**Loadlock access panel, right-hand side**

**Who needs it and why**
- Operators of our wafer-processing tool need controlled access to the right-hand loadlock. It is a small key switch panel, supplied with new tools and as a spare. Volume: 200 a year.

**What it must do**
- A key enables access, and the operator then asks for the door. With the key off, no request can leave the panel.
- Report the key's position to the tool separately.
- Show that access is granted, and warn audibly while the door moves.
- Ship with two keys attached.

**What it fits**
- Shelf: two M5 screws, 170.5 mm apart, 91 mm behind the tool's outer skin. A 20 mm clearance hole lies 33 mm in front of each.
- The front must adjust at least 3 mm either way to sit flush with the skin.
- Optional module: 101.6 ±0.25 mm wide, M3 side holes 60 mm apart, mounted behind the front at a choice of at least three heights.
- Optional 25-way D-sub service socket (IEC 60807-3), fitted from behind.
- Tool loom: 12-way polarised plug, 4.2 mm pitch. Leave at least 50 mm of free lead for mating. A pull on it must not load the devices' connections.
- Tool earth lead: M4 ring terminal. Any metal structure must be earthed.

**Limits**
- Size with the key out: 260 mm wide, 125 mm front to back, 85 mm high.
- Mass: 0.8 kg at most.
- A 50 N push on any control leaves no lasting bend and moves the panel less than 1 mm.
- Supply: 24 V DC, fused at 1 A in the tool. The panel uses 1 W at most.

**Environment**
- Cleanroom air, 18 to 25 °C; no vacuum or process gas.
- Wiped with diluted isopropanol by gloved hands. No burrs.

# The design

**Where the bay puts everything else**

The optional module settles the layout. It is 101.6 mm wide and sits behind the front, while the shelf screws are 170.5 mm apart. So I put one upright web on each side of the module and turn the feet outward. With 102.5 mm between the webs, each shelf screw lies (170.5 − 102.5)/2 = 34 mm outboard of its web. Feet turned inward would miss the shelf's screws and hide their own under the module.

The controls can't go in front of the bay, because a key switch reaches nearly 40 mm behind the panel, where the module sits. They go beyond the far web, and the service socket goes upright at the other end. The cost is an overhang: the button sits 51.75 mm beyond the nearest row of panel screws, and that is my main load case.

I consider folding everything from one sheet. Webs cut out of the front would leave two large holes in it, and two 96 mm tabs don't fit side by side in a 102.5 mm bay. Webs folded at the ends of the front would be too far apart for the module. So it is a flat faceplate on two brackets, mirror images of each other. Welding them would mark the front, so four M4 screws enter the plate from behind. Their heads don't show, only the open ends of the tapped holes.

**A plate thick enough to thread**

The faceplate is 225 × 70 × 3 mm in S235 mild steel. An M4 × 6 screw passes a 0.9 mm spring washer, a 0.5 mm washer of the small series and a 2 mm flange. That leaves 2.6 mm in the plate: 3.7 pitches, with the tip 0.4 mm short of the front. A common 0.8 mm washer would leave only 2.3 mm, and an M4 × 8 would stand 1.6 mm out of the front. Tightened to 1.4 N m, a screw pulls about 1,750 N on 0.75 × π × 4 × 2.6 = 25 mm² of thread. That is 70 MPa in shear, about half of what S235 stands.

At 50 N on the button, the moment at the screw row is 50 × 51.75 = 2,590 N mm. The section there, less two holes, is 62 × 3²/6 = 93 mm³, so the stress is 28 MPa. As a cantilever the plate bends about 0.07 mm. At 1.5 mm thick it would bend eight times as far, 0.56 mm, before the brackets add anything, and an M4 thread would have two pitches. At 5 mm the plate gains about 230 g and takes the panel past 0.8 kg. Aluminium would bend nearly three times as far as steel and give these short threads less strength.

The D-sub socket also sees this thickness. With 80 µm of powder on each face the plate is 3.16 mm. Jack posts 3.2 mm high then put the two connector flanges 6.36 mm apart, against 6.35 mm when fully mated. Common 4.8 mm posts would hold the plug 1.6 mm off. A milled pocket would allow them, but it adds an operation to every plate for an optional socket. I keep the plate flat and specify the short posts.

**Brackets and feet**

Each bracket is 2 mm S235 with two bends of 2 mm inside radius. The web is 96 mm deep and 66 mm high. Its flange turns outward, so no screw head enters the bay. The flange holes are 10.25 mm from the bay face, which puts their edges two thicknesses clear of the bend. In front of the foot the web's lower edge steps up 8 mm, so the foot's bend ends at a free edge.

Four rows of upright slots, 4 × 10 mm, in two columns 60 mm apart, take the module's M3 screws. Each row gives 7 mm of height, with dead bands of about 6 mm between rows. The key switch body stands 17.5 mm from the far web, opposite its two lower front slots. A driver won't fit there, so those module screws need hexagon heads and a spanner.

The foot is 50 × 45 mm with a 6 × 13 mm slot running front to back. An M5 screw gives it almost 4 mm of movement each way. I call for a 15 mm washer under the head to spread the load over the slotted sheet. Because the button lies outboard of the far foot, that foot takes more than the whole push: 50 × 198.5/170.5 = 58 N if the feet can pivot on their screws. Acting 57 mm above the shelf, that is a tipping moment of 3.3 N m. For brackets of 1.5 mm sheet and a push just below the button, 47 mm up, I estimate 146 MPa at the washer's edge and 0.6 mm of movement. At the button's centre that would grow to about 146 × 57/47 = 177 MPa and 0.6 × (57/47)² = 0.9 mm. Yield is 235 MPa, so nothing should stay bent, but this is 0.75 of yield where I like 0.6. If the feet hold and the plate pivots at its own screws instead, the far foot takes up to 50 × 174.75/123 = 71 N. The stress would then rise to 177 × 71/58 = 217 MPa and the movement to about 0.9 × (71/58)² = 1.35 mm, which is over the limit. So both brackets are 2 mm sheet, which brings these down to 217 × (1.5/2)² = 122 MPa and about 1.35 × (1.5/2)³ = 0.6 mm, for about 65 g more. The plate gets no stiffer: pivoting at its screws, it adds up to 50 × 51.75² × 174.75/(3 × 210,000 × 157.5) = 0.24 mm, which makes about 0.8 mm. These are estimates, so the brackets must pass a load test before release.

An M4 clinch nut sits under each foot, because 2 mm of sheet holds less than three pitches. The near nut takes the tool's earth lead and the far one holds the cable clip. Both fall in the shelf's clearance holes.

**Controls and wiring**

The devices are bought. The 16 mm key switch has two changeover poles rated at 1 A, which matches the tool's fuse. One pole feeds the button, so with the key off the button has no supply and can send nothing. Gating the request in the tool's software would also work, but it would rest on the controller alone. The second pole reports the key's position. A 5 mm LED and a piezo buzzer take 0.3 W each.

That makes eight wires to the connector and one link from key to button, too few to justify a circuit board. They are AWG22, soldered and sleeved at the devices. A nylon P-clip on the far foot grips the eight wires. They bundle to just over 5 mm and the clip's bore is 5 mm, so it squeezes them. From there 55 mm of lead runs free to the connector, and 35 mm of slack on the device side keeps a pull off the solder.

The barrel's hole has a flat, so key torque can't spin the switch. The buzzer is clamped behind seven 3 mm holes by two M3 screws from the front.

**Making 200 a year**

Press tools don't pay at this number. The plate and brackets are laser-cut and the brackets bent on a brake. The plate's four threaded holes are drilled and tapped in a jig. Everything is deburred, and the free corners of the brackets are clipped 2 mm. The clinch nuts go into bare metal before powder coating. Threads and the lands where washers, flanges and plate meet are masked, so the near bracket earths the plate, and the plate earths the far bracket. Cut-outs are sized to lose 0.16 mm to the coat.

**Assembly**

1. Fit the key switch, then the button, the buzzer with its screws, and the lamp.
2. Screw on both brackets with the feet on a flat fixture, which has holes for the clinch nuts, and a spacer block in the bay. The 4.5 mm holes let each bracket shift 0.25 mm, enough to use up the module's clearance.
3. Bring in the connector with its wires crimped. Ring out each wire, because all are black, slip on its sleeve, solder it and shrink the sleeve over the joint.
4. Close the P-clip on the bundle and screw it down.
5. Test every state, then tie the keys to the near bracket.

**Check against the brief**

- Volume: met, with no dedicated press tools or moulds.
- Size: met at 233.5 × 109.5 × 74 mm, within 260 × 125 × 85 mm. The near foot stands 8.5 mm past the plate's end, and the P-clip screw reaches 2 mm below the shelf's surface.
- Mass: met at about 0.71 kg of the 0.8 kg allowed. The plate is 347 g, each bracket 130 g, and devices, wiring and hardware about 100 g.
- 50 N push: to be tested. I estimate 0.8 mm of movement against a limit of 1 mm, and 122 MPa against a yield of 235 MPa. The load test is to be made with the foot screw at both ends of its slot. Only 1.5 mm of sheet lies behind the slot, and at the rear end the washer overhangs the foot.
- Shelf: met. The slots' centres are 170.5 mm apart and 88 + 3 = 91 mm behind the front, with the nuts 33 mm in front of them. A nut sweeps 7.9 + 2 × 4 = 15.9 mm of its 20 mm hole.
- Flush setting: met for travel, almost 4 mm each way where 3 mm is asked.
- Module: four height bands, met. Width to be tested: the coated bay is 102.34 mm, 0.49 mm over the largest module, and bends out of square use that up. A flange bend only 0.15° off moves the web's rear edge 96 × tan 0.15° = 0.25 mm, so the bend tolerance or the bay's width must be settled before release.
- Service socket: met with 3.2 mm posts only.
- Loom: met for ways and lead, with eight of 12 ways used and 55 mm free. The housing must be ordered to match the tool's plug, and the clip's grip is to be pull-tested.
- Earthing: to be tested with a meter on each panel, as it rests on the masking of the lands and the near nut.
- Power: met at 0.6 W, under the 1 W limit.
- Request only with key, separate key report, light, sound and two keys: met.
- Cleaning: the coat is to be wipe-tested. The plate's outer corners are square, so deburring matters there. Freedom from burrs is to be inspected on every panel. The four bare steel threads open at the front, where diluted isopropanol can rust them, so they need a sealant over the screw tips or a protective finish.
- Air: 18 to 25 °C is ordinary room temperature, which suits all these materials and devices.

design.py (build123d, millimetres) builds the pieces and their assembly, and ends with product, the parts list, where each made piece names the folder of its shop programs. Its other words: bodies: what moves as one, the first standing still; joins: how the copies of a body hold; joints: a tree, each at 0 in the pose drawn; holds_by: the pair that keeps a setting, or hand, or load; stops: copies that meet at the end of a range; order: each copy with the way it comes from, and how far; show: about six seconds of the product at work; stands: false if it is held, hung or bolted down; mounted: what a wall, door or bench holds; along: threaded on before the wire is fixed; part_of: the larger machine; in_place: wound, tied or threaded where it sits; yearly: how many are made in a year; spec: the ratings, loads, sizes and flows of such a product; harnesses: wires and cables with their ends, holds and runs, cut to length.

FILE: design.py
"""Right-hand loadlock access control panel: a faceplate on two brackets, with key switch, request button, lamp and buzzer."""
from build123d import *


# Faceplate. Places on it are (along it from the near end, up from its centre line).
PLATE_L, PLATE_H, PLATE_T = 225, 70, 3
PORT_AT, PORT_W, PORT_L, PORT_R = (14, 0), 11.6, 42.7, 3  # 11.4 x 42.5 when coated: the rear cut-out of the tool's 25-way D-sub (IEC 60807-3)
PORT_PITCH, PORT_SLOT = 47.04, 3.4  # for jack posts 3.2 high, not the usual 4.8: with the coated plate they give the mated 6.35 from flange to flange
SWITCH_AT, BUZZER_AT, BUTTON_AT, LAMP_AT = (167, -12), (201, -12), (201, 20), (160, 12)
BARREL_D, BARREL_FLAT = 16, 7  # M16 x 1; the flat stops the key switch turning
BUTTON_W, BUTTON_H, CLIP_D = 13, 11, 6.2  # what button and lamp put through the plate
PLAY, SNAP_PLAY = 0.4, 0.3  # of a cut-out over the key switch, and over what snaps in, before coating
SOUND_D, SOUND_RING, SOUND_COUNT = 3, 6.5, 6  # grille before the buzzer
BUZZER_PITCH, BUZZER_HOLE, BUZZER_THREAD, BUZZER_TAPPED, BUZZER_SCREW_L = 30, 3.4, 3, 7.8, 10  # two M3 screws clamp it to the plate
THREAD, PITCH = 4, 0.7  # M4, tapped through the plate; 2.6 engage, so steel, and 1.4 N m at most

# Brackets
SHEET, BEND_R, CORNER = 2, 2, 2
WEB_L, WEB_H, STEP = 96, 66, 8
FOOT_L, FOOT_W, FLANGE_W = 50, 45, 15  # washers, flange and plate meet on bare metal, which earths the plate
BAY_FROM, BAY_W = 36.5, 102.5  # takes a 3.5 inch drive, 101.6 +/- 0.25 wide, between coated webs
MIDDLE = (STEP + WEB_H) / 2  # of flange and faceplate, above the foot's underside
SLOT_W, SLOT_L, SLOT_COLUMNS, SLOT_ROWS = 4, 10, (-20, -80), (-20, -6.5, 6.5, 20)  # for the drive's M3 side screws 60 apart; hexagon heads, as only a spanner fits beside the key switch
FOOT_LINE, FOOT_SLOT_X, FOOT_SLOT_L, FOOT_SLOT_W = 34, -88, 13, 6  # an M5 screw on a 15 washer holds each foot on the tool's shelf, which is cut away for the nuts
NUT_X, NUT_HOLE, NUT_D, NUT_H, NUT_SHANK = -55, 5.4, 7.9, 2, 0.9  # M4 clinch nuts: the far one holds the P-clip, the near one the tool's earth lead
SCREW_PITCH, SCREW_HOLE = 41, 4.5
SCREW_LINE = SHEET + BEND_R + 2 * SHEET + SCREW_HOLE / 2  # the holes lie two thicknesses clear of the bend
SCREW_L, WASHER_T, SPRING_T = 6, 0.5, 0.9  # thin washers leave the screws more thread in the plate

# Devices. Depths are behind the plate's back.
TAB_T, TAB_W, LEAD_T = 0.6, 2, 0.5
BEZEL_H, PLUG_D, PLUG_L, KEY_TURN = 8, 12, 16, 90
LOCK_PLATE_T, RING_NUT_D, RING_NUT_H, CARRIER_FROM, BLOCK_FROM, BLOCK_TO = 0.8, 18, 8.5, 12, 20, 29.5
SWITCH_W, SWITCH_H, SWITCH_TAB_L, POLE_PITCH, SWITCH_PITCH = 15, 18, 9, 10, 5.5
FRAME_TO, CASE_TO, BASE_TO, BUTTON_TAB_L, BUTTON_PITCH = 7, 13, 16.5, 4, 4.7
CASE_W, CASE_H = 12.7, 7.5
CAP_W, CAP_H, STROKE = 10, 7, 2.5
BARB = 0.7  # of the button's snap arms
BUZZER_D, BUZZER_H, BUZZER_TAB_L, BUZZER_TABS = 41.5, 9, 5, [(15.5, -9), (15.5, -1)]
CASE_SCREW_AT, CASE_SCREW_D, CASE_SCREW_L = (12, -8), 2, 5  # M2, into the buzzer's case
LED_D, LED_FLANGE_D, LED_BASE, LEAD_TO, LEAD_PITCH = 5, 5.8, 2, 10, 2.54
CLIP_TO, FINGERS_D, RING_GRIP = 3, 7.1, 0.08  # the lamp's ring is this much smaller than the clip's fingers

# Harness
CONNECTOR_AT, CONNECTOR_DEPTH, CONNECTOR_LEAN = (192, -10), 38, 6
HOUSING_W, HOUSING_H, HOUSING_L, SHROUD_L, TONGUE_L, WALL, WAY_PITCH, PIN_D = 19, 15, 23, 9, 5, 1.2, 4.2, 2.6
P_CLIP_D, P_CLIP_W, P_CLIP_T, P_CLIP_H, P_CLIP_EYE, P_CLIP_SCREW_L = 5, 10, 1.2, 2.6, 10.5, 8  # squeezes the connector's eight wires, a bundle of 5.3
P_CLIP_TURN = 20  # about its screw, so that the wires curve round it and stay over the foot
WIRE = "AWG22 black"  # stranded and tinned, PVC, UL 1007
SLEEVE_D, SLEEVE_BORE, SLEEVE_GRIP, SLEEVE_L, BENT_SLEEVE_L = 2.4, 1.55, 0.04, 15, 18  # as shrunk
BUTTON_BEND, BUZZER_BEND = (5, 90), (10, 70)  # radius and angle at which their sleeves are set while warm

# Keys, on their ring and tie
KEY_T, KEY_L, BOW_W, BLADE_W, KEY_CUTS = 1.8, 38, 18, 4.5, (0.9, 0.2, 0.5, 1.1, 0.4)
RING_D, RING_WIRE, RING_TURNS = 21, 0.8, 1.55
RING_LEAN, RING_YAW, KEY_YAW, KEY_SWINGS, KEY_HANG = 14, 10, 28, (0, 17), 4
TIE_W, TIE_T, LOOP_W, LOOP_H = 2.5, 1, 6.1, 6.2

SCREW_PLACES = [(u, s * SCREW_PITCH / 2) for u in (BAY_FROM - SCREW_LINE, BAY_FROM + BAY_W + SCREW_LINE) for s in (-1, 1)]
WEB_SLOTS = [(x, MIDDLE + row) for x in SLOT_COLUMNS for row in SLOT_ROWS]
FLANGE_ROWS = [MIDDLE + s * SCREW_PITCH / 2 for s in (-1, 1)]
SOUND_PLACES = [Vector(BUZZER_AT), *[(Pos(BUZZER_AT) * at).position for at in PolarLocations(SOUND_RING, SOUND_COUNT, 30)]]
BUZZER_SCREWS = [(BUZZER_AT[0] + s * BUZZER_PITCH / 2, BUZZER_AT[1]) for s in (-1, 1)]
UP, DOWN = (Align.CENTER, Align.CENTER, Align.MIN), (Align.CENTER, Align.CENTER, Align.MAX)


def faceplate_outline():
    with BuildSketch() as outline:
        Rectangle(PLATE_L, PLATE_H, align=(Align.MIN, Align.CENTER))
        with Locations(PORT_AT):
            RectangleRounded(PORT_W, PORT_L, PORT_R, mode=Mode.SUBTRACT)
            SlotCenterToCenter(PORT_PITCH, PORT_SLOT, rotation=90, mode=Mode.SUBTRACT)
        with Locations(SWITCH_AT):
            Circle((BARREL_D + PLAY) / 2, mode=Mode.SUBTRACT)
            with Locations((0, BARREL_FLAT + PLAY / 2)):
                Rectangle(BARREL_D, 1, align=(Align.CENTER, Align.MIN))
        with Locations(*SOUND_PLACES):
            Circle(SOUND_D / 2, mode=Mode.SUBTRACT)
        with Locations(*BUZZER_SCREWS):
            Circle(BUZZER_HOLE / 2, mode=Mode.SUBTRACT)
        with Locations(BUTTON_AT):
            RectangleRounded(BUTTON_W + SNAP_PLAY, BUTTON_H + SNAP_PLAY, 0.5, mode=Mode.SUBTRACT)
        with Locations(LAMP_AT):
            Circle((CLIP_D + SNAP_PLAY) / 2, mode=Mode.SUBTRACT)
    return outline.sketch


def make_faceplate():
    with BuildPart() as plate:
        extrude(faceplate_outline(), PLATE_T)
        with Locations(*SCREW_PLACES):
            Hole(THREAD / 2)
    return plate.part


def make_near_bracket():
    """The web lies on z = 0; the flange's face is x = 0 and the foot's underside y = 0."""
    with BuildPart() as bracket:
        with BuildSketch(Plane.YZ.offset(-WEB_L)) as rear:  # rear of the web, and the foot
            Polygon((0, 0), (WEB_H, 0), (WEB_H, SHEET), (SHEET, SHEET), (SHEET, FOOT_W), (0, FOOT_W), align=None)
            fillet(rear.vertices().sort_by_distance((SHEET, SHEET, 0))[0], BEND_R)
            fillet(rear.vertices().sort_by_distance((0, 0, 0))[0], BEND_R + SHEET)
        extrude(amount=FOOT_L)
        with BuildSketch(Plane.XZ.offset(-WEB_H)) as front:  # front of the web, and the flange
            Polygon((0, 0), (0, FLANGE_W), (-SHEET, FLANGE_W), (-SHEET, SHEET), (FOOT_L - WEB_L, SHEET), (FOOT_L - WEB_L, 0), align=None)
            fillet(front.vertices().sort_by_distance((-SHEET, SHEET, 0))[0], BEND_R)
            fillet(front.vertices().sort_by_distance((0, 0, 0))[0], BEND_R + SHEET)
        extrude(amount=WEB_H - STEP)
        chamfer(bracket.edges().filter_by(Axis.Y).group_by(Axis.Z)[-1], CORNER)
        chamfer(bracket.edges().filter_by(Axis.X).filter_by_position(Axis.Z, FLANGE_W - 0.1, FLANGE_W + 0.1), CORNER)
        chamfer(bracket.edges().filter_by(Axis.Z).sort_by_distance((-WEB_L, WEB_H, 0))[0], CORNER)
        with BuildSketch():
            with Locations(*WEB_SLOTS):
                SlotOverall(SLOT_L, SLOT_W, rotation=90)
        extrude(amount=SHEET, mode=Mode.SUBTRACT)
        with BuildSketch(Plane.XZ):
            with Locations((FOOT_SLOT_X, FOOT_LINE)):
                SlotOverall(FOOT_SLOT_L, FOOT_SLOT_W)
            with Locations((NUT_X, FOOT_LINE)):
                Circle(NUT_HOLE / 2)
        extrude(amount=-SHEET, mode=Mode.SUBTRACT)
        with Locations(*[Location((0, y, SCREW_LINE), (0, 90, 0)) for y in FLANGE_ROWS]):
            Hole(SCREW_HOLE / 2, SHEET)
    return bracket.part


def make_far_bracket():
    return mirror(make_near_bracket(), Plane.XY)


def make_clinch_nut():
    with BuildPart() as nut:
        Cylinder(NUT_D / 2, NUT_H, align=UP)
        Cylinder(NUT_HOLE / 2, NUT_SHANK, align=DOWN)
        Hole(THREAD / 2)
    return nut.part


def make_screw(length=SCREW_L):
    across, high = 7, 2.8
    with BuildPart() as screw:
        Cylinder(across * 0.58, high, align=UP)
        chamfer(screw.edges().sort_by(Axis.Z)[-1], 0.6)
        with BuildSketch():
            RegularPolygon(across / 2, 6, major_radius=False)
        extrude(amount=high, mode=Mode.INTERSECT)
        Cylinder(THREAD / 2, length, align=DOWN)
        for plane in (Plane.XZ, Plane.YZ):  # cross recess
            with BuildSketch(plane):
                Polygon((-2.1, high), (-0.6, 0.6), (0.6, 0.6), (2.1, high), align=None)
            extrude(amount=0.45, both=True, mode=Mode.SUBTRACT)
    return screw.part


def make_p_clip_screw():
    return make_screw(P_CLIP_SCREW_L)


def make_buzzer_screw():
    with BuildPart() as screw:
        Cylinder(2.8, 2.4, align=UP)
        fillet(screw.edges().sort_by(Axis.Z)[-1], 1.3)
        Cylinder(BUZZER_THREAD / 2, BUZZER_SCREW_L, align=DOWN)
        with Locations((0, 0, 1)), PolarLocations(0, 2, angular_range=180):  # cross recess
            Box(3, 0.7, 2, align=UP, mode=Mode.SUBTRACT)
    return screw.part


def make_washer():
    with BuildPart() as washer:
        Cylinder(4, WASHER_T, align=UP)
        Hole(2.15)
    return washer.part


def make_spring_washer():
    with BuildPart() as washer:
        Cylinder(3.8, SPRING_T, align=UP)
        Hole(2.05)
        with Locations(Location((3, 0, SPRING_T / 2), (30, 0, 0))):
            Box(3, 0.3, 3, mode=Mode.SUBTRACT)
    return washer.part


# The devices are drawn with the plate's back on z = 0 and the operator at +z.
def solder_tabs(places, depth, length):
    with BuildPart() as tabs:
        with Locations(*[(u, v, -depth) for u, v in places]):
            Box(TAB_T, TAB_W, length, align=DOWN)
            with Locations(Location((0, 0, 1.3 - length), (0, 90, 0))):
                Cylinder(0.55, 1, mode=Mode.SUBTRACT)
    return tabs.part


def make_switch_body():
    with BuildPart() as body:
        Cylinder(BARREL_D / 2, PLATE_T, align=UP)
        Cylinder(BARREL_D / 2, CARRIER_FROM, align=DOWN)
        split(bisect_by=Plane.XZ.offset(-BARREL_FLAT))
        with BuildSketch(Plane.XY.offset(PLATE_T)):
            RectangleRounded(24, 18, 1)
        extrude(amount=BEZEL_H)
        with Locations((0, 0, PLATE_T + BEZEL_H)):
            Cone(8.5, 7.5, 2.5, align=UP)
        with Locations((0, 0, PLATE_T + BEZEL_H + 2.5)):
            Hole(PLUG_D / 2 + 0.1, PLUG_L)
    return body.part


def make_switch_plug():
    with BuildPart() as plug:
        with Locations((0, 0, PLATE_T + BEZEL_H + 2.5)):
            Cylinder(PLUG_D / 2, PLUG_L, align=DOWN)
            chamfer(plug.edges().sort_by(Axis.Z)[-1], 0.5)
            Box(KEY_T + 0.2, BLADE_W + 0.2, PLUG_L - 2, align=DOWN, mode=Mode.SUBTRACT)  # keyway
    return plug.part


def make_lock_plate():
    with BuildPart() as plate:
        Box(RING_NUT_D + 2, RING_NUT_D, 2 * LOCK_PLATE_T, align=DOWN)
        with Locations((0, 0, -LOCK_PLATE_T)):  # two edges are turned up
            Box(RING_NUT_D + 2 - 2 * LOCK_PLATE_T, RING_NUT_D, LOCK_PLATE_T, align=DOWN, mode=Mode.SUBTRACT)
        Hole(BARREL_D / 2 + 0.1)
    return plate.part


def make_ring_nut():
    with BuildPart() as nut:
        with BuildSketch(Plane.XY.offset(-LOCK_PLATE_T)):
            Circle(RING_NUT_D / 2)
            with PolarLocations(RING_NUT_D / 2 + 0.1, 36):
                Circle(0.35, mode=Mode.SUBTRACT)  # grip
            Circle(BARREL_D / 2, mode=Mode.SUBTRACT)
        extrude(amount=-RING_NUT_H)
    return nut.part


def make_switch_carrier():  # its latches on the barrel are inside it
    with BuildPart() as carrier:
        with Locations((0, 0, -CARRIER_FROM)):
            Box(SWITCH_W + 2, SWITCH_H, BLOCK_TO - CARRIER_FROM, align=DOWN)
            with GridLocations(11.5, SWITCH_H, 2, 2):  # slits beside the latches that hold it on the barrel
                Box(0.8, 2, 6, align=DOWN, mode=Mode.SUBTRACT)
        with Locations((0, 0, -CARRIER_FROM - 3.5)), GridLocations(0, SWITCH_H, 1, 2):
            Box(11.5, 2, 1, align=DOWN, mode=Mode.SUBTRACT)
        with Locations((0, 0, -BLOCK_FROM)):
            Box(SWITCH_W, SWITCH_H, BLOCK_TO - BLOCK_FROM, align=DOWN, mode=Mode.SUBTRACT)
        add(make_contact_block(), mode=Mode.SUBTRACT)
    return carrier.part


def make_contact_block():
    with BuildPart() as block:
        with Locations((0, 0, -BLOCK_FROM)):
            Box(SWITCH_W, SWITCH_H, BLOCK_TO - BLOCK_FROM, align=DOWN)
        with Locations((0, 0, 3.5 - BLOCK_TO)), GridLocations(0, 9, 1, 2):
            Box(SWITCH_W + 2, 3, 3)  # pips, in windows of the carrier
        with Locations((0, 0, -BLOCK_FROM)), GridLocations(4.4, SWITCH_H, 2, 2):
            Box(0.3, 0.6, BLOCK_TO - BLOCK_FROM, align=DOWN, mode=Mode.SUBTRACT)  # seams beside the two poles
        with Locations((0, 0, 2 - BLOCK_TO)), GridLocations(POLE_PITCH, SWITCH_H, 2, 2):
            Box(1.6, 1.6, 0.8, mode=Mode.SUBTRACT)  # catch windows
    return block.part


def make_switch_tabs():
    return solder_tabs([(s * POLE_PITCH / 2, k * SWITCH_PITCH) for s in (-1, 1) for k in (-1, 0, 1)], BLOCK_TO, SWITCH_TAB_L)


def make_button_frame():
    with BuildPart() as frame:
        with BuildSketch(Plane.XY.offset(-FRAME_TO)):
            RectangleRounded(BUTTON_W, BUTTON_H, 0.5)
        extrude(amount=FRAME_TO + PLATE_T)
        with BuildSketch(Plane.XY.offset(PLATE_T)):  # bezel
            RectangleRounded(BUTTON_W + 3, BUTTON_H + 3, 1)
        extrude(amount=1.5)
        with Locations((0, 0, PLATE_T + 1.5)):
            Box(CAP_W + 0.3, CAP_H + 0.3, 2 + STROKE, align=DOWN, mode=Mode.SUBTRACT)
        side, edge, arm = BUTTON_H / 2, SNAP_PLAY / 2, 6
        with Locations((0, 0, 1)), GridLocations(0, BUTTON_H, 1, 2):  # room for the two snap arms
            Box(7, 3, arm + 1, align=DOWN, mode=Mode.SUBTRACT)
        for s in (-1, 1):  # their ramps, sprung against the cut-out's rear edge, centre the frame and draw the bezel down
            with BuildSketch(Plane.YZ):
                Polygon(*[(s * (side + v), z) for v, z in ((0, -arm), (BARB, edge - BARB), (edge - 0.6, 0.6), (-0.8, 0.6), (-0.8, -arm))][::s], align=None)
            extrude(amount=2.5, both=True)
        with Locations(*[Location((s * BUTTON_W / 2, 0, -FRAME_TO / 2), (0, 90, 0)) for s in (-1, 1)]):
            Cylinder(0.7, 2, mode=Mode.SUBTRACT)  # windows for the case's pips
    return frame.part


def make_button_cap():
    with BuildPart() as cap:
        with Locations((0, 0, PLATE_T - 0.5)):
            Box(CAP_W, CAP_H, STROKE + 3, align=UP)
        fillet(cap.edges().group_by(Axis.Z)[-1], 0.6)
    return cap.part


def make_button_case():
    with BuildPart() as case:
        with Locations((0, 0, -FRAME_TO)):
            Box(CASE_W, CASE_H, CASE_TO - FRAME_TO, align=DOWN)
        fillet(case.edges().filter_by(Axis.Z), 0.4)
        with Locations((0, 0, -CASE_TO)), GridLocations(7.5, CASE_H + 0.3, 2, 2):
            Box(3, 0.3, 3)  # ears over the base
    return case.part


def make_button_base():
    with BuildPart() as base:
        with Locations((0, 0, -CASE_TO)):
            Box(CASE_W, CASE_H, BASE_TO - CASE_TO, align=DOWN)
        with Locations((0, 0, -BASE_TO)), GridLocations(BUTTON_PITCH, 0, 2, 1):
            Box(1.2, CASE_H, 1, align=UP, mode=Mode.SUBTRACT)
    return base.part


def make_button_tabs():
    return solder_tabs([(k * BUTTON_PITCH, 0) for k in (-1, 0, 1)], BASE_TO, BUTTON_TAB_L)


def make_buzzer():
    with BuildPart() as buzzer:
        Cylinder(BUZZER_D / 2, BUZZER_H + 0.5, align=DOWN)
        with Locations((0, 0, -BUZZER_H)):
            Cylinder(BUZZER_D / 2 - 1, 0.5, align=DOWN, mode=Mode.SUBTRACT)  # leaves a rim
            Cylinder(9.5, 7, align=DOWN)
        fillet(buzzer.edges().sort_by(Axis.Z)[0], 6)
        CounterBoreHole(2.5, SOUND_RING + SOUND_D, 1.5, 5)  # sound outlet
        with GridLocations(BUZZER_PITCH, 0, 2, 1):
            Hole(BUZZER_THREAD / 2, BUZZER_TAPPED)
        with Locations((*CASE_SCREW_AT, -BUZZER_H)):
            Cylinder(CASE_SCREW_D / 2, CASE_SCREW_L + 1.5, align=UP, mode=Mode.SUBTRACT)
    return buzzer.part


def make_buzzer_case_screw():
    with BuildPart() as screw, Locations((*CASE_SCREW_AT, -BUZZER_H)):
        Cylinder(2, 1.3, align=DOWN)
        fillet(screw.edges().sort_by(Axis.Z)[0], 0.8)
        Cylinder(CASE_SCREW_D / 2, CASE_SCREW_L, align=UP)
        with Locations((0, 0, -0.6)), PolarLocations(0, 2, angular_range=180):
            Box(2.2, 0.5, 1, align=DOWN, mode=Mode.SUBTRACT)
    return screw.part


def make_buzzer_tabs():
    return solder_tabs(BUZZER_TABS, BUZZER_H, BUZZER_TAB_L)


def make_lamp_clip():
    """Four fingers snap behind the plate, and the LED's flange snaps into a groove inside them."""
    bore, groove, neck, barb = LED_D / 2, LED_FLANGE_D / 2, CLIP_D / 2, FINGERS_D / 2
    with BuildPart() as clip:
        with BuildSketch(Plane.XZ):
            Polygon((bore, PLATE_T + 1), (bore, 1 - LED_BASE), (groove, 1 - LED_BASE), (groove, -LED_BASE), (bore, -LED_BASE), (groove, -CLIP_TO),
                    (neck, -CLIP_TO), (barb, -LED_BASE), (barb, -SNAP_PLAY), (neck, -SNAP_PLAY), (neck, PLATE_T), (4.2, PLATE_T), (3.5, PLATE_T + 1), align=None)
        revolve()
        with Locations((0, 0, PLATE_T)), PolarLocations(neck, 4):
            Box(3, 0.8, PLATE_T + CLIP_TO, align=DOWN, mode=Mode.SUBTRACT)
    return clip.part


def make_lamp_ring():
    """Pressed over the fingers as far as the plate, it keeps them shut on the LED."""
    with BuildPart() as ring:
        Cylinder(4.5, CLIP_TO, align=DOWN)
        Hole((FINGERS_D - RING_GRIP) / 2)
    return ring.part


def make_led():
    with BuildPart() as led:
        with Locations((0, 0, -LED_BASE)):
            Cylinder(LED_D / 2, 8.6, align=UP)
            fillet(led.edges().sort_by(Axis.Z)[-1], 2.4)
            Cylinder(LED_FLANGE_D / 2, 1, align=UP)
    return led.part


def make_lamp_leads():
    with BuildPart() as leads:
        with Locations((0, 0, -LED_BASE)), GridLocations(0, LEAD_PITCH, 1, 2):
            Box(LEAD_T, LEAD_T, LEAD_TO - LED_BASE, align=DOWN)
    return leads.part


def make_connector():
    """Twelve ways; the wires enter at z = 0. Its latch is on one side and two ribs on the other, so it mates one way only."""
    side, flange = HOUSING_W / 2, 6
    with BuildPart() as housing:
        Box(HOUSING_W, HOUSING_H, HOUSING_L + TONGUE_L, align=UP)
        with BuildSketch(Plane.YZ.offset(side)):  # ramps before the flange
            Polygon((0, flange), (HOUSING_H / 2 + 1.5, flange), (HOUSING_H / 2, 2 * flange), (0, 2 * flange), align=None)
        extrude(amount=-6)
        with Locations((0, 0, flange)):
            Box(HOUSING_W, HOUSING_H + 3, WALL, align=DOWN)
            Box(5, HOUSING_H + 3, flange, align=DOWN)
        mirror(about=Plane.YZ)
        mirror(about=Plane.XZ)
        with GridLocations(WAY_PITCH, WAY_PITCH, 4, 3):
            Hole(PIN_D / 2)
        with Locations((0, 0, HOUSING_L)):  # shroud, between two tongues
            Box(HOUSING_W - 2 * WALL, HOUSING_H - 2 * WALL, SHROUD_L, align=DOWN, mode=Mode.SUBTRACT)
            Box(HOUSING_W - 2 * WALL, HOUSING_H, TONGUE_L, align=UP, mode=Mode.SUBTRACT)
        with Locations((WALL - side, 0, HOUSING_L - SHROUD_L)), GridLocations(0, WAY_PITCH, 1, 2):
            Box(2 * WALL, WALL, SHROUD_L + TONGUE_L, align=UP)  # polarising ribs
        with Locations((side + 1, 0, 13)):  # the latch rocks on its post
            Box(2, 8, WALL)
            with Locations((1.5, 0, 0)):
                Box(1, 8, 20)
    return housing.part


def make_p_clip():
    """The wires run along y, and the screw is at +x."""
    loop = (0, P_CLIP_T + P_CLIP_D / 2)
    with BuildPart() as clip:
        with BuildSketch(Plane.XZ):
            Rectangle(P_CLIP_EYE + P_CLIP_W / 2, P_CLIP_H, align=Align.MIN)
            with Locations(loop):
                Circle(P_CLIP_D / 2 + P_CLIP_T)
                Circle(P_CLIP_D / 2, mode=Mode.SUBTRACT)
            with Locations((0, P_CLIP_T)):
                Rectangle(2 * P_CLIP_EYE, P_CLIP_H - 2 * P_CLIP_T, align=Align.MIN, mode=Mode.SUBTRACT)
        extrude(amount=P_CLIP_W / 2, both=True)
        fillet(clip.edges().filter_by(Axis.Z).group_by(Axis.X)[-1], 4)
        with Locations((P_CLIP_EYE, 0)):
            Hole(2.2)
    return clip.part


def make_pin():
    with BuildPart() as pin:
        Cylinder(PIN_D / 2, HOUSING_L - SHROUD_L, align=UP)
        Cylinder(0.85, HOUSING_L - 2, align=UP)
    return pin.part


def sleeved_wire(tab_l, bend=None):
    """The wire inside a sleeve, from the terminal's tip on; it bends toward +x."""
    with BuildLine(Plane.XZ) as wire:
        if bend:
            arc = JernArc((0, -tab_l), (0, -1), *bend)
            PolarLine(arc @ 1, BENT_SLEEVE_L - tab_l - arc.length, bend[1] - 90)
        else:
            Line((0, -tab_l), (0, -SLEEVE_L))
    return wire.wire()


def make_sleeve(tab_l, bend=None, tab=(TAB_T, TAB_W)):
    """Shrunk over a terminal, from its root at the origin, and over the wire that is soldered to it."""
    wire = sleeved_wire(tab_l, bend)
    with BuildPart() as sleeve:
        Cylinder(SLEEVE_D / 2, tab_l, align=DOWN)
        Box(tab[0] - SLEEVE_GRIP, tab[1] - SLEEVE_GRIP, tab_l, align=DOWN, mode=Mode.SUBTRACT)
        with BuildSketch(Plane.XY.offset(-tab_l)):
            Circle(SLEEVE_D / 2)
            Circle(SLEEVE_BORE / 2, mode=Mode.SUBTRACT)
        sweep(path=wire)
    return sleeve.part


def make_switch_sleeve():
    return make_sleeve(SWITCH_TAB_L)


def make_button_sleeve():
    return make_sleeve(BUTTON_TAB_L, BUTTON_BEND, (TAB_W, TAB_T))


def make_buzzer_sleeve():
    return make_sleeve(BUZZER_TAB_L, BUZZER_BEND)


def make_lamp_sleeve():
    return make_sleeve(LEAD_TO - LED_BASE, tab=(LEAD_T, LEAD_T))


def make_key():
    """Hangs from the origin, where the ring passes through its eye."""
    bow, blade = BOW_W / 2, BLADE_W / 2
    cuts = [(blade - cut, y - 2 * k) for k, cut in enumerate(KEY_CUTS) for y in (-26, -26.8)]
    with BuildPart() as key:
        with BuildSketch() as blank, Locations((0, KEY_HANG)):
            Polygon((0, 0), (-bow, -6), (-bow, -16.5), (-3, -20.5), (-blade, -24), (-blade, 2 - KEY_L), (-0.3, -KEY_L), *cuts[::-1],
                    (blade, -24), (3, -24), (3, -20.5), (bow, -16.5), (bow, -6), align=None)
            fillet(blank.vertices().filter_by_position(Axis.Y, KEY_HANG - 21, KEY_HANG), 1.2)
        extrude(amount=KEY_T / 2, both=True)
        with BuildSketch() as eye, Locations((0, KEY_HANG)):
            Polygon((0, -2.2), (-9.9, -8.8), (9.9, -8.8), align=None)
            fillet(eye.vertices(), 1)
        extrude(amount=KEY_T, both=True, mode=Mode.SUBTRACT)
        with BuildSketch(Plane.XY.offset(KEY_T / 2), Plane.XY.offset(-KEY_T / 2)), Locations((0, KEY_HANG - 14.5)):  # ribbed grip
            with GridLocations(0, 0.8, 1, 11):
                Rectangle(BOW_W, 0.4)
            Polygon((-7.3, 4.5), (-7.3, -1.3), (-2.6, -4.5), (2.6, -4.5), (7.3, -1.3), (7.3, 4.5), align=None, mode=Mode.INTERSECT)
        extrude(amount=0.1, both=True, mode=Mode.SUBTRACT)
    return key.part


def make_key_ring():
    pitch = RING_WIRE + 0.04
    with BuildPart() as ring:
        with BuildLine():
            coil = Helix(pitch, pitch * RING_TURNS, (RING_D - RING_WIRE) / 2, center=(0, 0, -pitch * RING_TURNS / 2))
        with BuildSketch(Plane(coil @ 0, z_dir=coil % 0)):
            Circle(RING_WIRE / 2)
        sweep(is_frenet=True)
    return ring.part.rotate(Axis.Z, 45)


def make_cable_tie():
    """Drawn tight over the web's top edge (the origin) and round the ring, with its tail cut off."""
    back = SHEET + 0.6
    with BuildPart() as tie:
        with BuildSketch(Plane.YZ) as loop:
            Polygon((-0.6, 0), (back - LOOP_W, -LOOP_H), (back, -LOOP_H), (back, 0), align=None)
            fillet(loop.vertices(), 0.5)
            inside = loop.face()
            offset(amount=TIE_T)
            add(inside, mode=Mode.SUBTRACT)
        extrude(amount=TIE_W / 2, both=True)
        with BuildPart() as head, Locations((0, 1.3, 0.2)):
            Box(4.7, 5, 3.6, align=UP)
            fillet(head.edges(), 0.6)
        with Locations((0, back, 0.2)):
            Box(TIE_W, TIE_T, 4.2, align=UP)
    return tie.part

# Where things stand: the plate's back is x = 0, and the P-clip's screw reaches down to z = 0.
FOOT_Z = P_CLIP_SCREW_L - SPRING_T - WASHER_T - P_CLIP_H - SHEET
PANEL = Location(Plane.YZ.shift_origin((0, 0, FOOT_Z + MIDDLE)))
SWITCH, BUTTON, BUZZER, LAMP = (PANEL * Pos(*at) for at in (SWITCH_AT, BUTTON_AT, BUZZER_AT, LAMP_AT))
NEAR, FAR = (Pos(0, y, FOOT_Z) * Rot(90, 0, 0) for y in (BAY_FROM, BAY_FROM + BAY_W))
NUTS = [bracket * Pos(NUT_X, 0, s * FOOT_LINE) * Rot(90, 0, 0) for bracket, s in ((NEAR, 1), (FAR, -1))]
P_CLIP = Pos(NUTS[1].position) * Rot(0, 0, P_CLIP_TURN) * Pos(-P_CLIP_EYE, 0, SHEET)
SEATS = [*[PANEL * Pos(u, v, -SHEET) * Rot(180, 0, 0) for u, v in SCREW_PLACES], P_CLIP * Pos(P_CLIP_EYE, 0, P_CLIP_H)]
HEADS = [at * Pos(0, 0, WASHER_T + SPRING_T) for at in SEATS]
CONNECTOR = PANEL * Pos(*CONNECTOR_AT, -CONNECTOR_DEPTH) * Rot(0, 90 + CONNECTOR_LEAN, 0)
WAYS = [CONNECTOR * Pos(i * WAY_PITCH, j * WAY_PITCH) for i in (1.5, 0.5, -0.5) for j in (-1, 0, 1)][:8]  # counted in threes from the latch; 9 to 12 stay empty
SWITCH_TERMINALS = [SWITCH * Pos(s * POLE_PITCH / 2, v, -BLOCK_TO) for s in (1, -1) for v in (-SWITCH_PITCH, 0)]  # common and normally open of each pole
BUTTON_TERMINALS = [BUTTON * Pos(u, 0, -BASE_TO) * Rot(0, 0, -90) for u in (0, BUTTON_PITCH)]
BUZZER_TERMINALS = [BUZZER * Pos(u, v, -BUZZER_H) * Rot(0, 0, 180) for u, v in BUZZER_TABS]
LAMP_TERMINALS = [LAMP * Pos(0, s * LEAD_PITCH / 2, -LED_BASE) for s in (-1, 1)]
TIE = Pos(SLOT_COLUMNS[1], BAY_FROM - SHEET, FOOT_Z + WEB_H)
RING_R = (RING_D - RING_WIRE) / 2
RING = TIE * Pos(0, -1.6, 0.7 - LOOP_H) * Rot(0, 0, RING_YAW) * Rot(90 - RING_LEAN, 0, 0) * Pos(0, -RING_R)
KEYS = [Pos((RING * Rot(0, 0, a) * Pos(0, -RING_R)).position) * Rot(0, 0, -KEY_YAW) * Rot(90, 0, 0) for a in KEY_SWINGS]

if __name__ == "__main__":
    assembly = Compound(children=[
        PANEL * make_faceplate(),  # Faceplate-1
        NEAR * make_near_bracket(),  # Near bracket-1
        FAR * make_far_bracket(),  # Far bracket-1
        *[at * make_clinch_nut() for at in NUTS],  # Clinch nut
        *[at * make_washer() for at in SEATS],  # Washer
        *[at * Pos(0, 0, WASHER_T) * make_spring_washer() for at in SEATS],  # Spring washer
        *[at * make_screw() for at in HEADS[:-1]],  # Screw
        HEADS[-1] * make_p_clip_screw(),  # P-clip screw-1
        P_CLIP * make_p_clip(),  # P-clip-1
        SWITCH * make_switch_body(),  # Key switch body-1
        SWITCH * make_switch_plug(),  # Key switch lock-1
        SWITCH * make_lock_plate(),  # Key switch locking plate-1
        SWITCH * make_ring_nut(),  # Key switch nut-1
        SWITCH * make_switch_carrier(),  # Key switch carrier-1
        SWITCH * make_contact_block(),  # Key switch contact block-1
        SWITCH * make_switch_tabs(),  # Key switch terminals-1
        BUTTON * make_button_frame(),  # Button frame-1
        BUTTON * make_button_cap(),  # Button cap-1
        BUTTON * make_button_case(),  # Button case-1
        BUTTON * make_button_base(),  # Button base-1
        BUTTON * make_button_tabs(),  # Button terminals-1
        BUZZER * make_buzzer(),  # Buzzer-1
        BUZZER * make_buzzer_tabs(),  # Buzzer terminals-1
        BUZZER * make_buzzer_case_screw(),  # Buzzer case screw-1
        *[PANEL * Pos(u, v, PLATE_T) * make_buzzer_screw() for u, v in BUZZER_SCREWS],  # Buzzer screw
        LAMP * make_lamp_clip(),  # Indicator clip-1
        LAMP * make_lamp_ring(),  # Indicator ring-1
        LAMP * make_led(),  # Indicator LED-1
        LAMP * make_lamp_leads(),  # Indicator leads-1
        CONNECTOR * make_connector(),  # Connector-1
        *[at * make_pin() for at in WAYS],  # Connector pin
        *[at * make_switch_sleeve() for at in SWITCH_TERMINALS],  # Key switch sleeve
        *[at * make_button_sleeve() for at in BUTTON_TERMINALS],  # Button sleeve
        *[at * make_buzzer_sleeve() for at in BUZZER_TERMINALS],  # Buzzer sleeve
        *[at * make_lamp_sleeve() for at in LAMP_TERMINALS],  # Indicator sleeve
        TIE * make_cable_tie(),  # Cable tie-1
        RING * make_key_ring(),  # Key ring-1
        *[at * make_key() for at in KEYS],  # Key
    ])

CREAM = "#dcdec9 paint"
KEY_SWITCH = "panel key switch 16 mm, 2 positions, maintained, 2 changeover, 24 V 1 A"
PUSH_BUTTON = "miniature snap-in push button switch, momentary, 1 changeover, 24 V 3 A"
SOUNDER = "panel piezo buzzer 24 V 0.3 W, two M3 fixings"
INDICATOR = "panel LED 5 mm with resistor, clip and ring, green, 24 V 0.3 W"
PLUG = "rectangular crimp connector, polarised, 12 ways, 4.2 pitch, 250 V 5 A"


def bought(name, material, finish, **more):
    return {"bought": name, "material": material, "finish": finish, **more}


def thread(male, d, pitch, start, end, x=0, y=0):
    return [{"male": male, "d": d, "pitch": pitch, "from": [x, y, start], "to": [x, y, end]}]


def copies(*names, count=1):
    return [f"{name}-{k + 1}" for name in names for k in range(count)]


# The circuit; its 24 V supply and 1 A fuse are in the tool
INPUT_AMPS, LOAD_AMPS = 0.01, 0.3 / 24
CIRCUIT = [  # ways 1 to 8: net, terminal, current, and the points that the wire passes between its sleeve and the fork
    ("+24V", "key_com1", INPUT_AMPS, []),
    ("REQUEST", "button_no", INPUT_AMPS, [(-27, 199, 41.5), (-29, 188, 42), (-33, 180, 43), (-45, 167, 41)]),
    ("MODE_COM", "key_com2", INPUT_AMPS, []),  # the key's second pole reports the mode
    ("MODE", "key_no2", INPUT_AMPS, []),
    ("LAMP+", "lamp_anode", LOAD_AMPS, [(-28, 158.5, 50), (-39, 160, 43)]),
    ("LAMP-", "lamp_cathode", LOAD_AMPS, [(-29, 161, 46), (-39, 164, 39)]),
    ("BUZZER+", "buzzer_plus", LOAD_AMPS, [(-26, 203, 25), (-26, 193, 21), (-30, 185, 19), (-41, 176, 17.5), (-49, 166, 19)]),
    ("BUZZER-", "buzzer_minus", LOAD_AMPS, [(-28, 198, 17), (-33, 188, 16), (-42, 178, 15), (-50, 167, 16.5)]),
]
LINK_POINTS = [(-49.5, 170.5, 32), (-44, 170.5, 37.5), (-32, 174, 39.5), (-26, 182, 41), (-25, 194, 42.5)]
FORK, FORK_WAY, FORK_L = Vector(-60, 156, 25), Vector(-1, -1, -0.3).normalized(), 5  # the wires are bound together here, clear of a driver on the P-clip's screw
SLACK_L, SLACK_POINTS = 35, [[-63, 151, 16]]  # a loop between P-clip and fork keeps any pull off the solder joints
PIGTAIL_L, PIGTAIL_POINTS = 55, [[-46, 182, 29], [-63, 184, 22]]  # free between connector and P-clip, for the hand that mates it
WIRED = {  # by their sleeves: the copy with the terminals, their names and places, and the wire's way through the sleeve
    "Key switch sleeve": ("Key switch terminals-1", ("key_com1", "key_no1", "key_com2", "key_no2"), SWITCH_TERMINALS, sleeved_wire(SWITCH_TAB_L)),
    "Button sleeve": ("Button terminals-1", ("button_com", "button_no"), BUTTON_TERMINALS, sleeved_wire(BUTTON_TAB_L, BUTTON_BEND)),
    "Buzzer sleeve": ("Buzzer terminals-1", ("buzzer_minus", "buzzer_plus"), BUZZER_TERMINALS, sleeved_wire(BUZZER_TAB_L, BUZZER_BEND)),
    "Indicator sleeve": ("Indicator leads-1", ("lamp_cathode", "lamp_anode"), LAMP_TERMINALS, sleeved_wire(LEAD_TO - LED_BASE)),
}
TAILS = {end: (copy, at * wire) for copy, ends, terminals, wire in WIRED.values() for end, at in zip(ends, terminals)}


def soldered(end):
    copy, tail = TAILS[end]
    return {"on": copy, "by": "solder", "at": list(tail @ 0), "out": list(tail % 0.15)}


def dressed(start, points, end):
    """A wire that is led by hand in one smooth curve, out of its sleeve and into the fork or another sleeve."""
    first = TAILS[start][1]
    last = Line(FORK, FORK - FORK_L * FORK_WAY) if end == "fork" else TAILS[end][1]
    free = Spline(first @ 1, *points, last @ 1, tangents=(first % 1, -(last % 1)), tangent_scalars=(1, 1))
    path = Wire([*first.edges(), *free.edges(), *last.edges()])
    steps = round(path.length / 4)
    return {"via": [start, round(path.length), *[list(path @ (k / steps)) for k in range(1, steps)], end], "dressed": True}


PANEL_HARNESS = {
    "name": "Panel", "after": "Connector-1",
    "ends": {"plug": {"on": "Connector-1", "drawn": "Connector-1", "by": "Mini-Fit 3x4", "amps": 5,
                      "at": list(CONNECTOR.position), "out": list(-CONNECTOR.z_axis.direction), "row": list(CONNECTOR.y_axis.direction),
                      "pins": {str(way): list(at.position) for way, at in enumerate(WAYS, 1)}},
             **{end: soldered(end) for _, end, _, _ in CIRCUIT}},
    "holds": {"clip": {"by": "P-clip-1", "at": list((P_CLIP * Pos(0, 0, P_CLIP_T + P_CLIP_D / 2)).position), "along": list(P_CLIP.y_axis.direction), "after": "P-clip screw-1"},
              "fork": {"at": list(FORK), "along": list(FORK_WAY), "after": "Buzzer sleeve-1"}},
    "runs": [["plug", PIGTAIL_L, *PIGTAIL_POINTS, "clip", SLACK_L, *SLACK_POINTS, "fork"],
             *[dressed(end, points, "fork") for _, end, _, points in CIRCUIT]],
    "wires": [[net, f"plug.{way}", f"{end}.1", WIRE, amps] for way, (net, end, amps, _) in enumerate(CIRCUIT, 1)],
}
LINK_HARNESS = {  # with the key on, its first pole feeds the button
    "name": "Link", "after": "Connector-1",
    "ends": {end: soldered(end) for end in ("key_no1", "button_com")},
    "runs": [dressed("key_no1", LINK_POINTS, "button_com")],
    "wires": [["ENABLE", "key_no1.1", "button_com.1", WIRE, INPUT_AMPS]],
}

product = {
    "name": "Right-hand loadlock access control panel",
    "yearly": 200,
    "part_of": "wafer-processing tool",
    "stands": False,
    "mounted": ["Near bracket-1", "Far bracket-1"],  # by the shelf and one screw in each foot only
    "pieces": {
        "Faceplate": {"folder": "faceplate", "material": "mild steel S235", "finish": CREAM},
        "Near bracket": {"folder": "near_bracket", "material": "mild steel S235", "finish": CREAM},
        "Far bracket": {"folder": "far_bracket", "material": "mild steel S235", "finish": CREAM},
        "Clinch nut": {"bought": "CLINCH M4", "finish": CREAM},  # pressed into the bare foot and coated with it, thread masked
        "Washer": bought("small plain washer M4, 8 x 0.5, ISO 7092", "stainless steel 304", "stainless steel"),
        "Spring washer": bought("spring lock washer M4, DIN 127 B", "stainless steel 304", "stainless steel"),
        "Screw": bought("hexagon head screw with cross recess M4 x 6", "stainless steel 304", "stainless steel", threads=thread(True, THREAD, PITCH, 0, -SCREW_L)),
        "P-clip screw": bought("hexagon head screw with cross recess M4 x 8", "stainless steel 304", "stainless steel", threads=thread(True, THREAD, PITCH, 0, -P_CLIP_SCREW_L)),
        "P-clip": bought("nylon P-clip 5 mm, 10 wide, M4, black", "pa6", "black plastic", flexible=True),
        "Key switch body": bought(KEY_SWITCH, "PA6", "black plastic", threads=thread(True, BARREL_D, 1, 0, -CARRIER_FROM)),
        "Key switch lock": bought(KEY_SWITCH, "zinc", "chrome"),
        "Key switch locking plate": bought(KEY_SWITCH, "steel DC01", "zinc steel"),
        "Key switch nut": bought(KEY_SWITCH, "PA6", "black plastic", threads=thread(False, BARREL_D, 1, -LOCK_PLATE_T, -LOCK_PLATE_T - RING_NUT_H)),
        "Key switch carrier": bought(KEY_SWITCH, "PA6", "#9a9a92 plastic"),
        "Key switch contact block": bought(KEY_SWITCH, "PA6", "#2c2c2e plastic"),
        "Key switch terminals": bought(KEY_SWITCH, "brass C260", "silver"),
        "Button frame": bought(PUSH_BUTTON, "PA6", "#96958a plastic"),
        "Button cap": bought(PUSH_BUTTON, "PC", "black plastic"),
        "Button case": bought(PUSH_BUTTON, "stainless steel 304", "stainless steel"),
        "Button base": bought(PUSH_BUTTON, "bakelite", "#474d24 plastic"),
        "Button terminals": bought(PUSH_BUTTON, "brass C260", "silver"),
        "Buzzer": bought(SOUNDER, "PA6", "black plastic", grams=16,
                         threads=[t for s in (-1, 1) for t in thread(False, BUZZER_THREAD, 0.5, 0, -BUZZER_TAPPED, s * BUZZER_PITCH / 2)]
                         + thread(False, CASE_SCREW_D, 0.4, -BUZZER_H, CASE_SCREW_L + 1 - BUZZER_H, *CASE_SCREW_AT)),  # in brass bushes
        "Buzzer case screw": bought(SOUNDER, "brass C260", "nickel", threads=thread(True, CASE_SCREW_D, 0.4, -BUZZER_H, CASE_SCREW_L - BUZZER_H, *CASE_SCREW_AT)),
        "Buzzer screw": {"bought": "ISO7045 M3x10", "finish": "stainless steel"},
        "Buzzer terminals": bought(SOUNDER, "brass C260", "tin"),
        "Indicator clip": bought(INDICATOR, "PA6", "black plastic"),
        "Indicator ring": bought(INDICATOR, "PA6", "black plastic"),
        "Indicator LED": bought(INDICATOR, "cast epoxy", "green plastic"),
        "Indicator leads": bought(INDICATOR, "copper", "tin"),
        "Connector": bought(PLUG, "PA6", "#a8432f plastic"),
        "Connector pin": bought(PLUG, "phosphor bronze", "tin", grams=0.2),
        **{f"{device} sleeve": bought(f"heat-shrink sleeve 3 mm, 3:1, {length} long", "polyolefin", "#3a3a3c plastic", flexible=True)
           for device, length in (("Key switch", SLEEVE_L), ("Button", BENT_SLEEVE_L), ("Buzzer", BENT_SLEEVE_L), ("Indicator", SLEEVE_L))},
        "Cable tie": bought("cable tie 2.5 x 100, nylon, 80 N", "pa66", "black plastic", flexible=True),
        "Key ring": bought("wire key ring 21 x 0.8", "spring steel, nickel plated", "nickel"),
        "Key": bought("key, as supplied with the 16 mm lock", "brass C260", "nickel"),
    },
    "bodies": {"frame": [], "lock": ["Key switch lock-1"], "cap": ["Button cap-1"]},
    "joins": [
        ["Clinch nut-1", "Near bracket-1", "press"], ["Clinch nut-2", "Far bracket-1", "press"],  # clinched: the sheet flows into a groove under a knurl
        ["Button frame-1", "Faceplate-1", "snap"], ["Indicator clip-1", "Faceplate-1", "snap"],
        ["Indicator LED-1", "Indicator clip-1", "snap"], ["Indicator ring-1", "Indicator clip-1", "press"],
        *[[sleeve, copy, "press"] for name, (copy, ends, *_) in WIRED.items() for sleeve in copies(name, count=len(ends))],  # shrunk on
        ["Cable tie-1", "Near bracket-1", "tie"], ["Cable tie-1", "Key ring-1", "linked"],
        ["Key-1", "Key ring-1", "linked"], ["Key-2", "Key ring-1", "linked"],
    ],
    "joints": [
        {"name": "key", "type": "hinge", "on": "frame", "moves": "lock", "at": list(SWITCH.position), "axis": [-1, 0, 0], "range": [0, KEY_TURN],
         "holds_by": ["Key switch lock-1", "Key switch body-1"]},  # the unit's own detent and stops
        {"name": "request", "type": "slide", "on": "frame", "moves": "cap", "at": list(BUTTON.position), "axis": [-1, 0, 0], "range": [0, STROKE]},  # the unit's own spring returns it
    ],
    "stops": [{"joint": "request", "at": STROKE, "between": ["Button cap-1", "Button frame-1"]}],
    "harnesses": [PANEL_HARNESS, LINK_HARNESS],
    "order": [
        *[{"group": side.lower(), "steps": [{"put": [f"{side} bracket-1"]}, {"put": [f"Clinch nut-{k}"], "from": [0, 0, -1], "travel": 10}]}
          for k, side in ((1, "Near"), (2, "Far"))],  # in the sheet shop, before the coat
        {"put": ["Faceplate-1"]},
        {"put": copies("Key switch body", "Key switch lock"), "from": [1, 0, 0], "travel": 20},
        {"put": ["Key switch locking plate-1"], "from": [-1, 0, 0], "travel": 20},
        {"put": ["Key switch nut-1"], "from": [-1, 0, 0], "travel": 20},
        {"put": copies("Key switch carrier", "Key switch contact block", "Key switch terminals"), "from": [-1, 0, 0], "travel": 20},
        {"put": copies("Button frame", "Button cap", "Button case", "Button base", "Button terminals"), "from": [1, 0, 0], "travel": 30},
        {"put": copies("Buzzer", "Buzzer terminals", "Buzzer case screw"), "from": [-1, 0, 0], "travel": 15},
        {"put": copies("Buzzer screw", count=2), "from": [1, 0, 0], "travel": 15},
        {"put": ["Indicator clip-1"], "from": [1, 0, 0], "travel": 15},
        {"put": copies("Indicator LED", "Indicator leads"), "from": [-1, 0, 0], "travel": 15},
        {"put": ["Indicator ring-1"], "from": [-1, 0, 0], "travel": 15},
        {"put": ["@near"], "from": [-1, 0, 0], "travel": 20},
        {"put": ["@far"], "from": [-1, 0, 0], "travel": 45},
        *[{"put": copies(name, count=4), "from": [-1, 0, 0], "travel": 15} for name in ("Washer", "Spring washer", "Screw")],
        {"put": ["Connector-1", *copies("Connector pin", count=len(WAYS))], "from": [0, 1, 0], "travel": 35},  # with its wires crimped in
        {"put": copies("Key switch sleeve", count=4), "from": [-1, 0, 0], "travel": 10},  # the sleeves slide down their wires once these are soldered
        *[{"put": [sleeve], "from": [-1, 0, 0], "travel": 10} for sleeve in copies("Indicator sleeve", count=2)],
        {"put": copies("Button sleeve", "Buzzer sleeve", count=2), "from": [-1, 0, 0], "travel": 6},
        *[{"put": [name], "from": [0, 0, 1], "travel": 15} for name in ("P-clip-1", "Washer-5", "Spring washer-5", "P-clip screw-1")],
        {"group": "keys", "steps": [{"put": ["Key ring-1"]}, {"put": ["Key-1"], "along": "Key ring-1"}, {"put": ["Key-2"], "along": "Key ring-1"}]},
        {"put": ["@keys"], "from": [0, -1, 0], "travel": 50},
        {"put": ["Cable tie-1"], "in_place": "tied"},
    ],
    "show": [
        {"move": {"key": KEY_TURN}, "seconds": 1.5}, {"move": {"request": STROKE}, "seconds": 0.6}, {"light": True, "seconds": 1},
        {"move": {"request": 0}, "seconds": 0.6}, {"move": {"key": 0}, "seconds": 1.5}, {"light": False, "seconds": 0.8},
    ],
    "spec": {
        "volts": 24, "watts": 0.6, "range_c": [18, 25], "vacuum": [], "wetted": [],
        "mates": [["Near bracket-1", "foot slot 6 x 13"], ["Far bracket-1", "foot slot 6 x 13"], ["Clinch nut-1", "M4"],
                  ["Faceplate-1", "D-sub 25 cut-out, from behind, with jack posts 3.2 high"],
                  ["Near bracket-1", "3.5 inch drive side"], ["Far bracket-1", "3.5 inch drive side"]],
        "work": [{"drive": "request", "by": "finger", "out": "request", "travel": STROKE, "newtons": 4}],
        "loads": [{"on": "Faceplate-1", "newtons": 50, "way": [-1, 0, 0], "at": list((BUTTON * Pos(0, -10, PLATE_T)).position)}],
    },
}
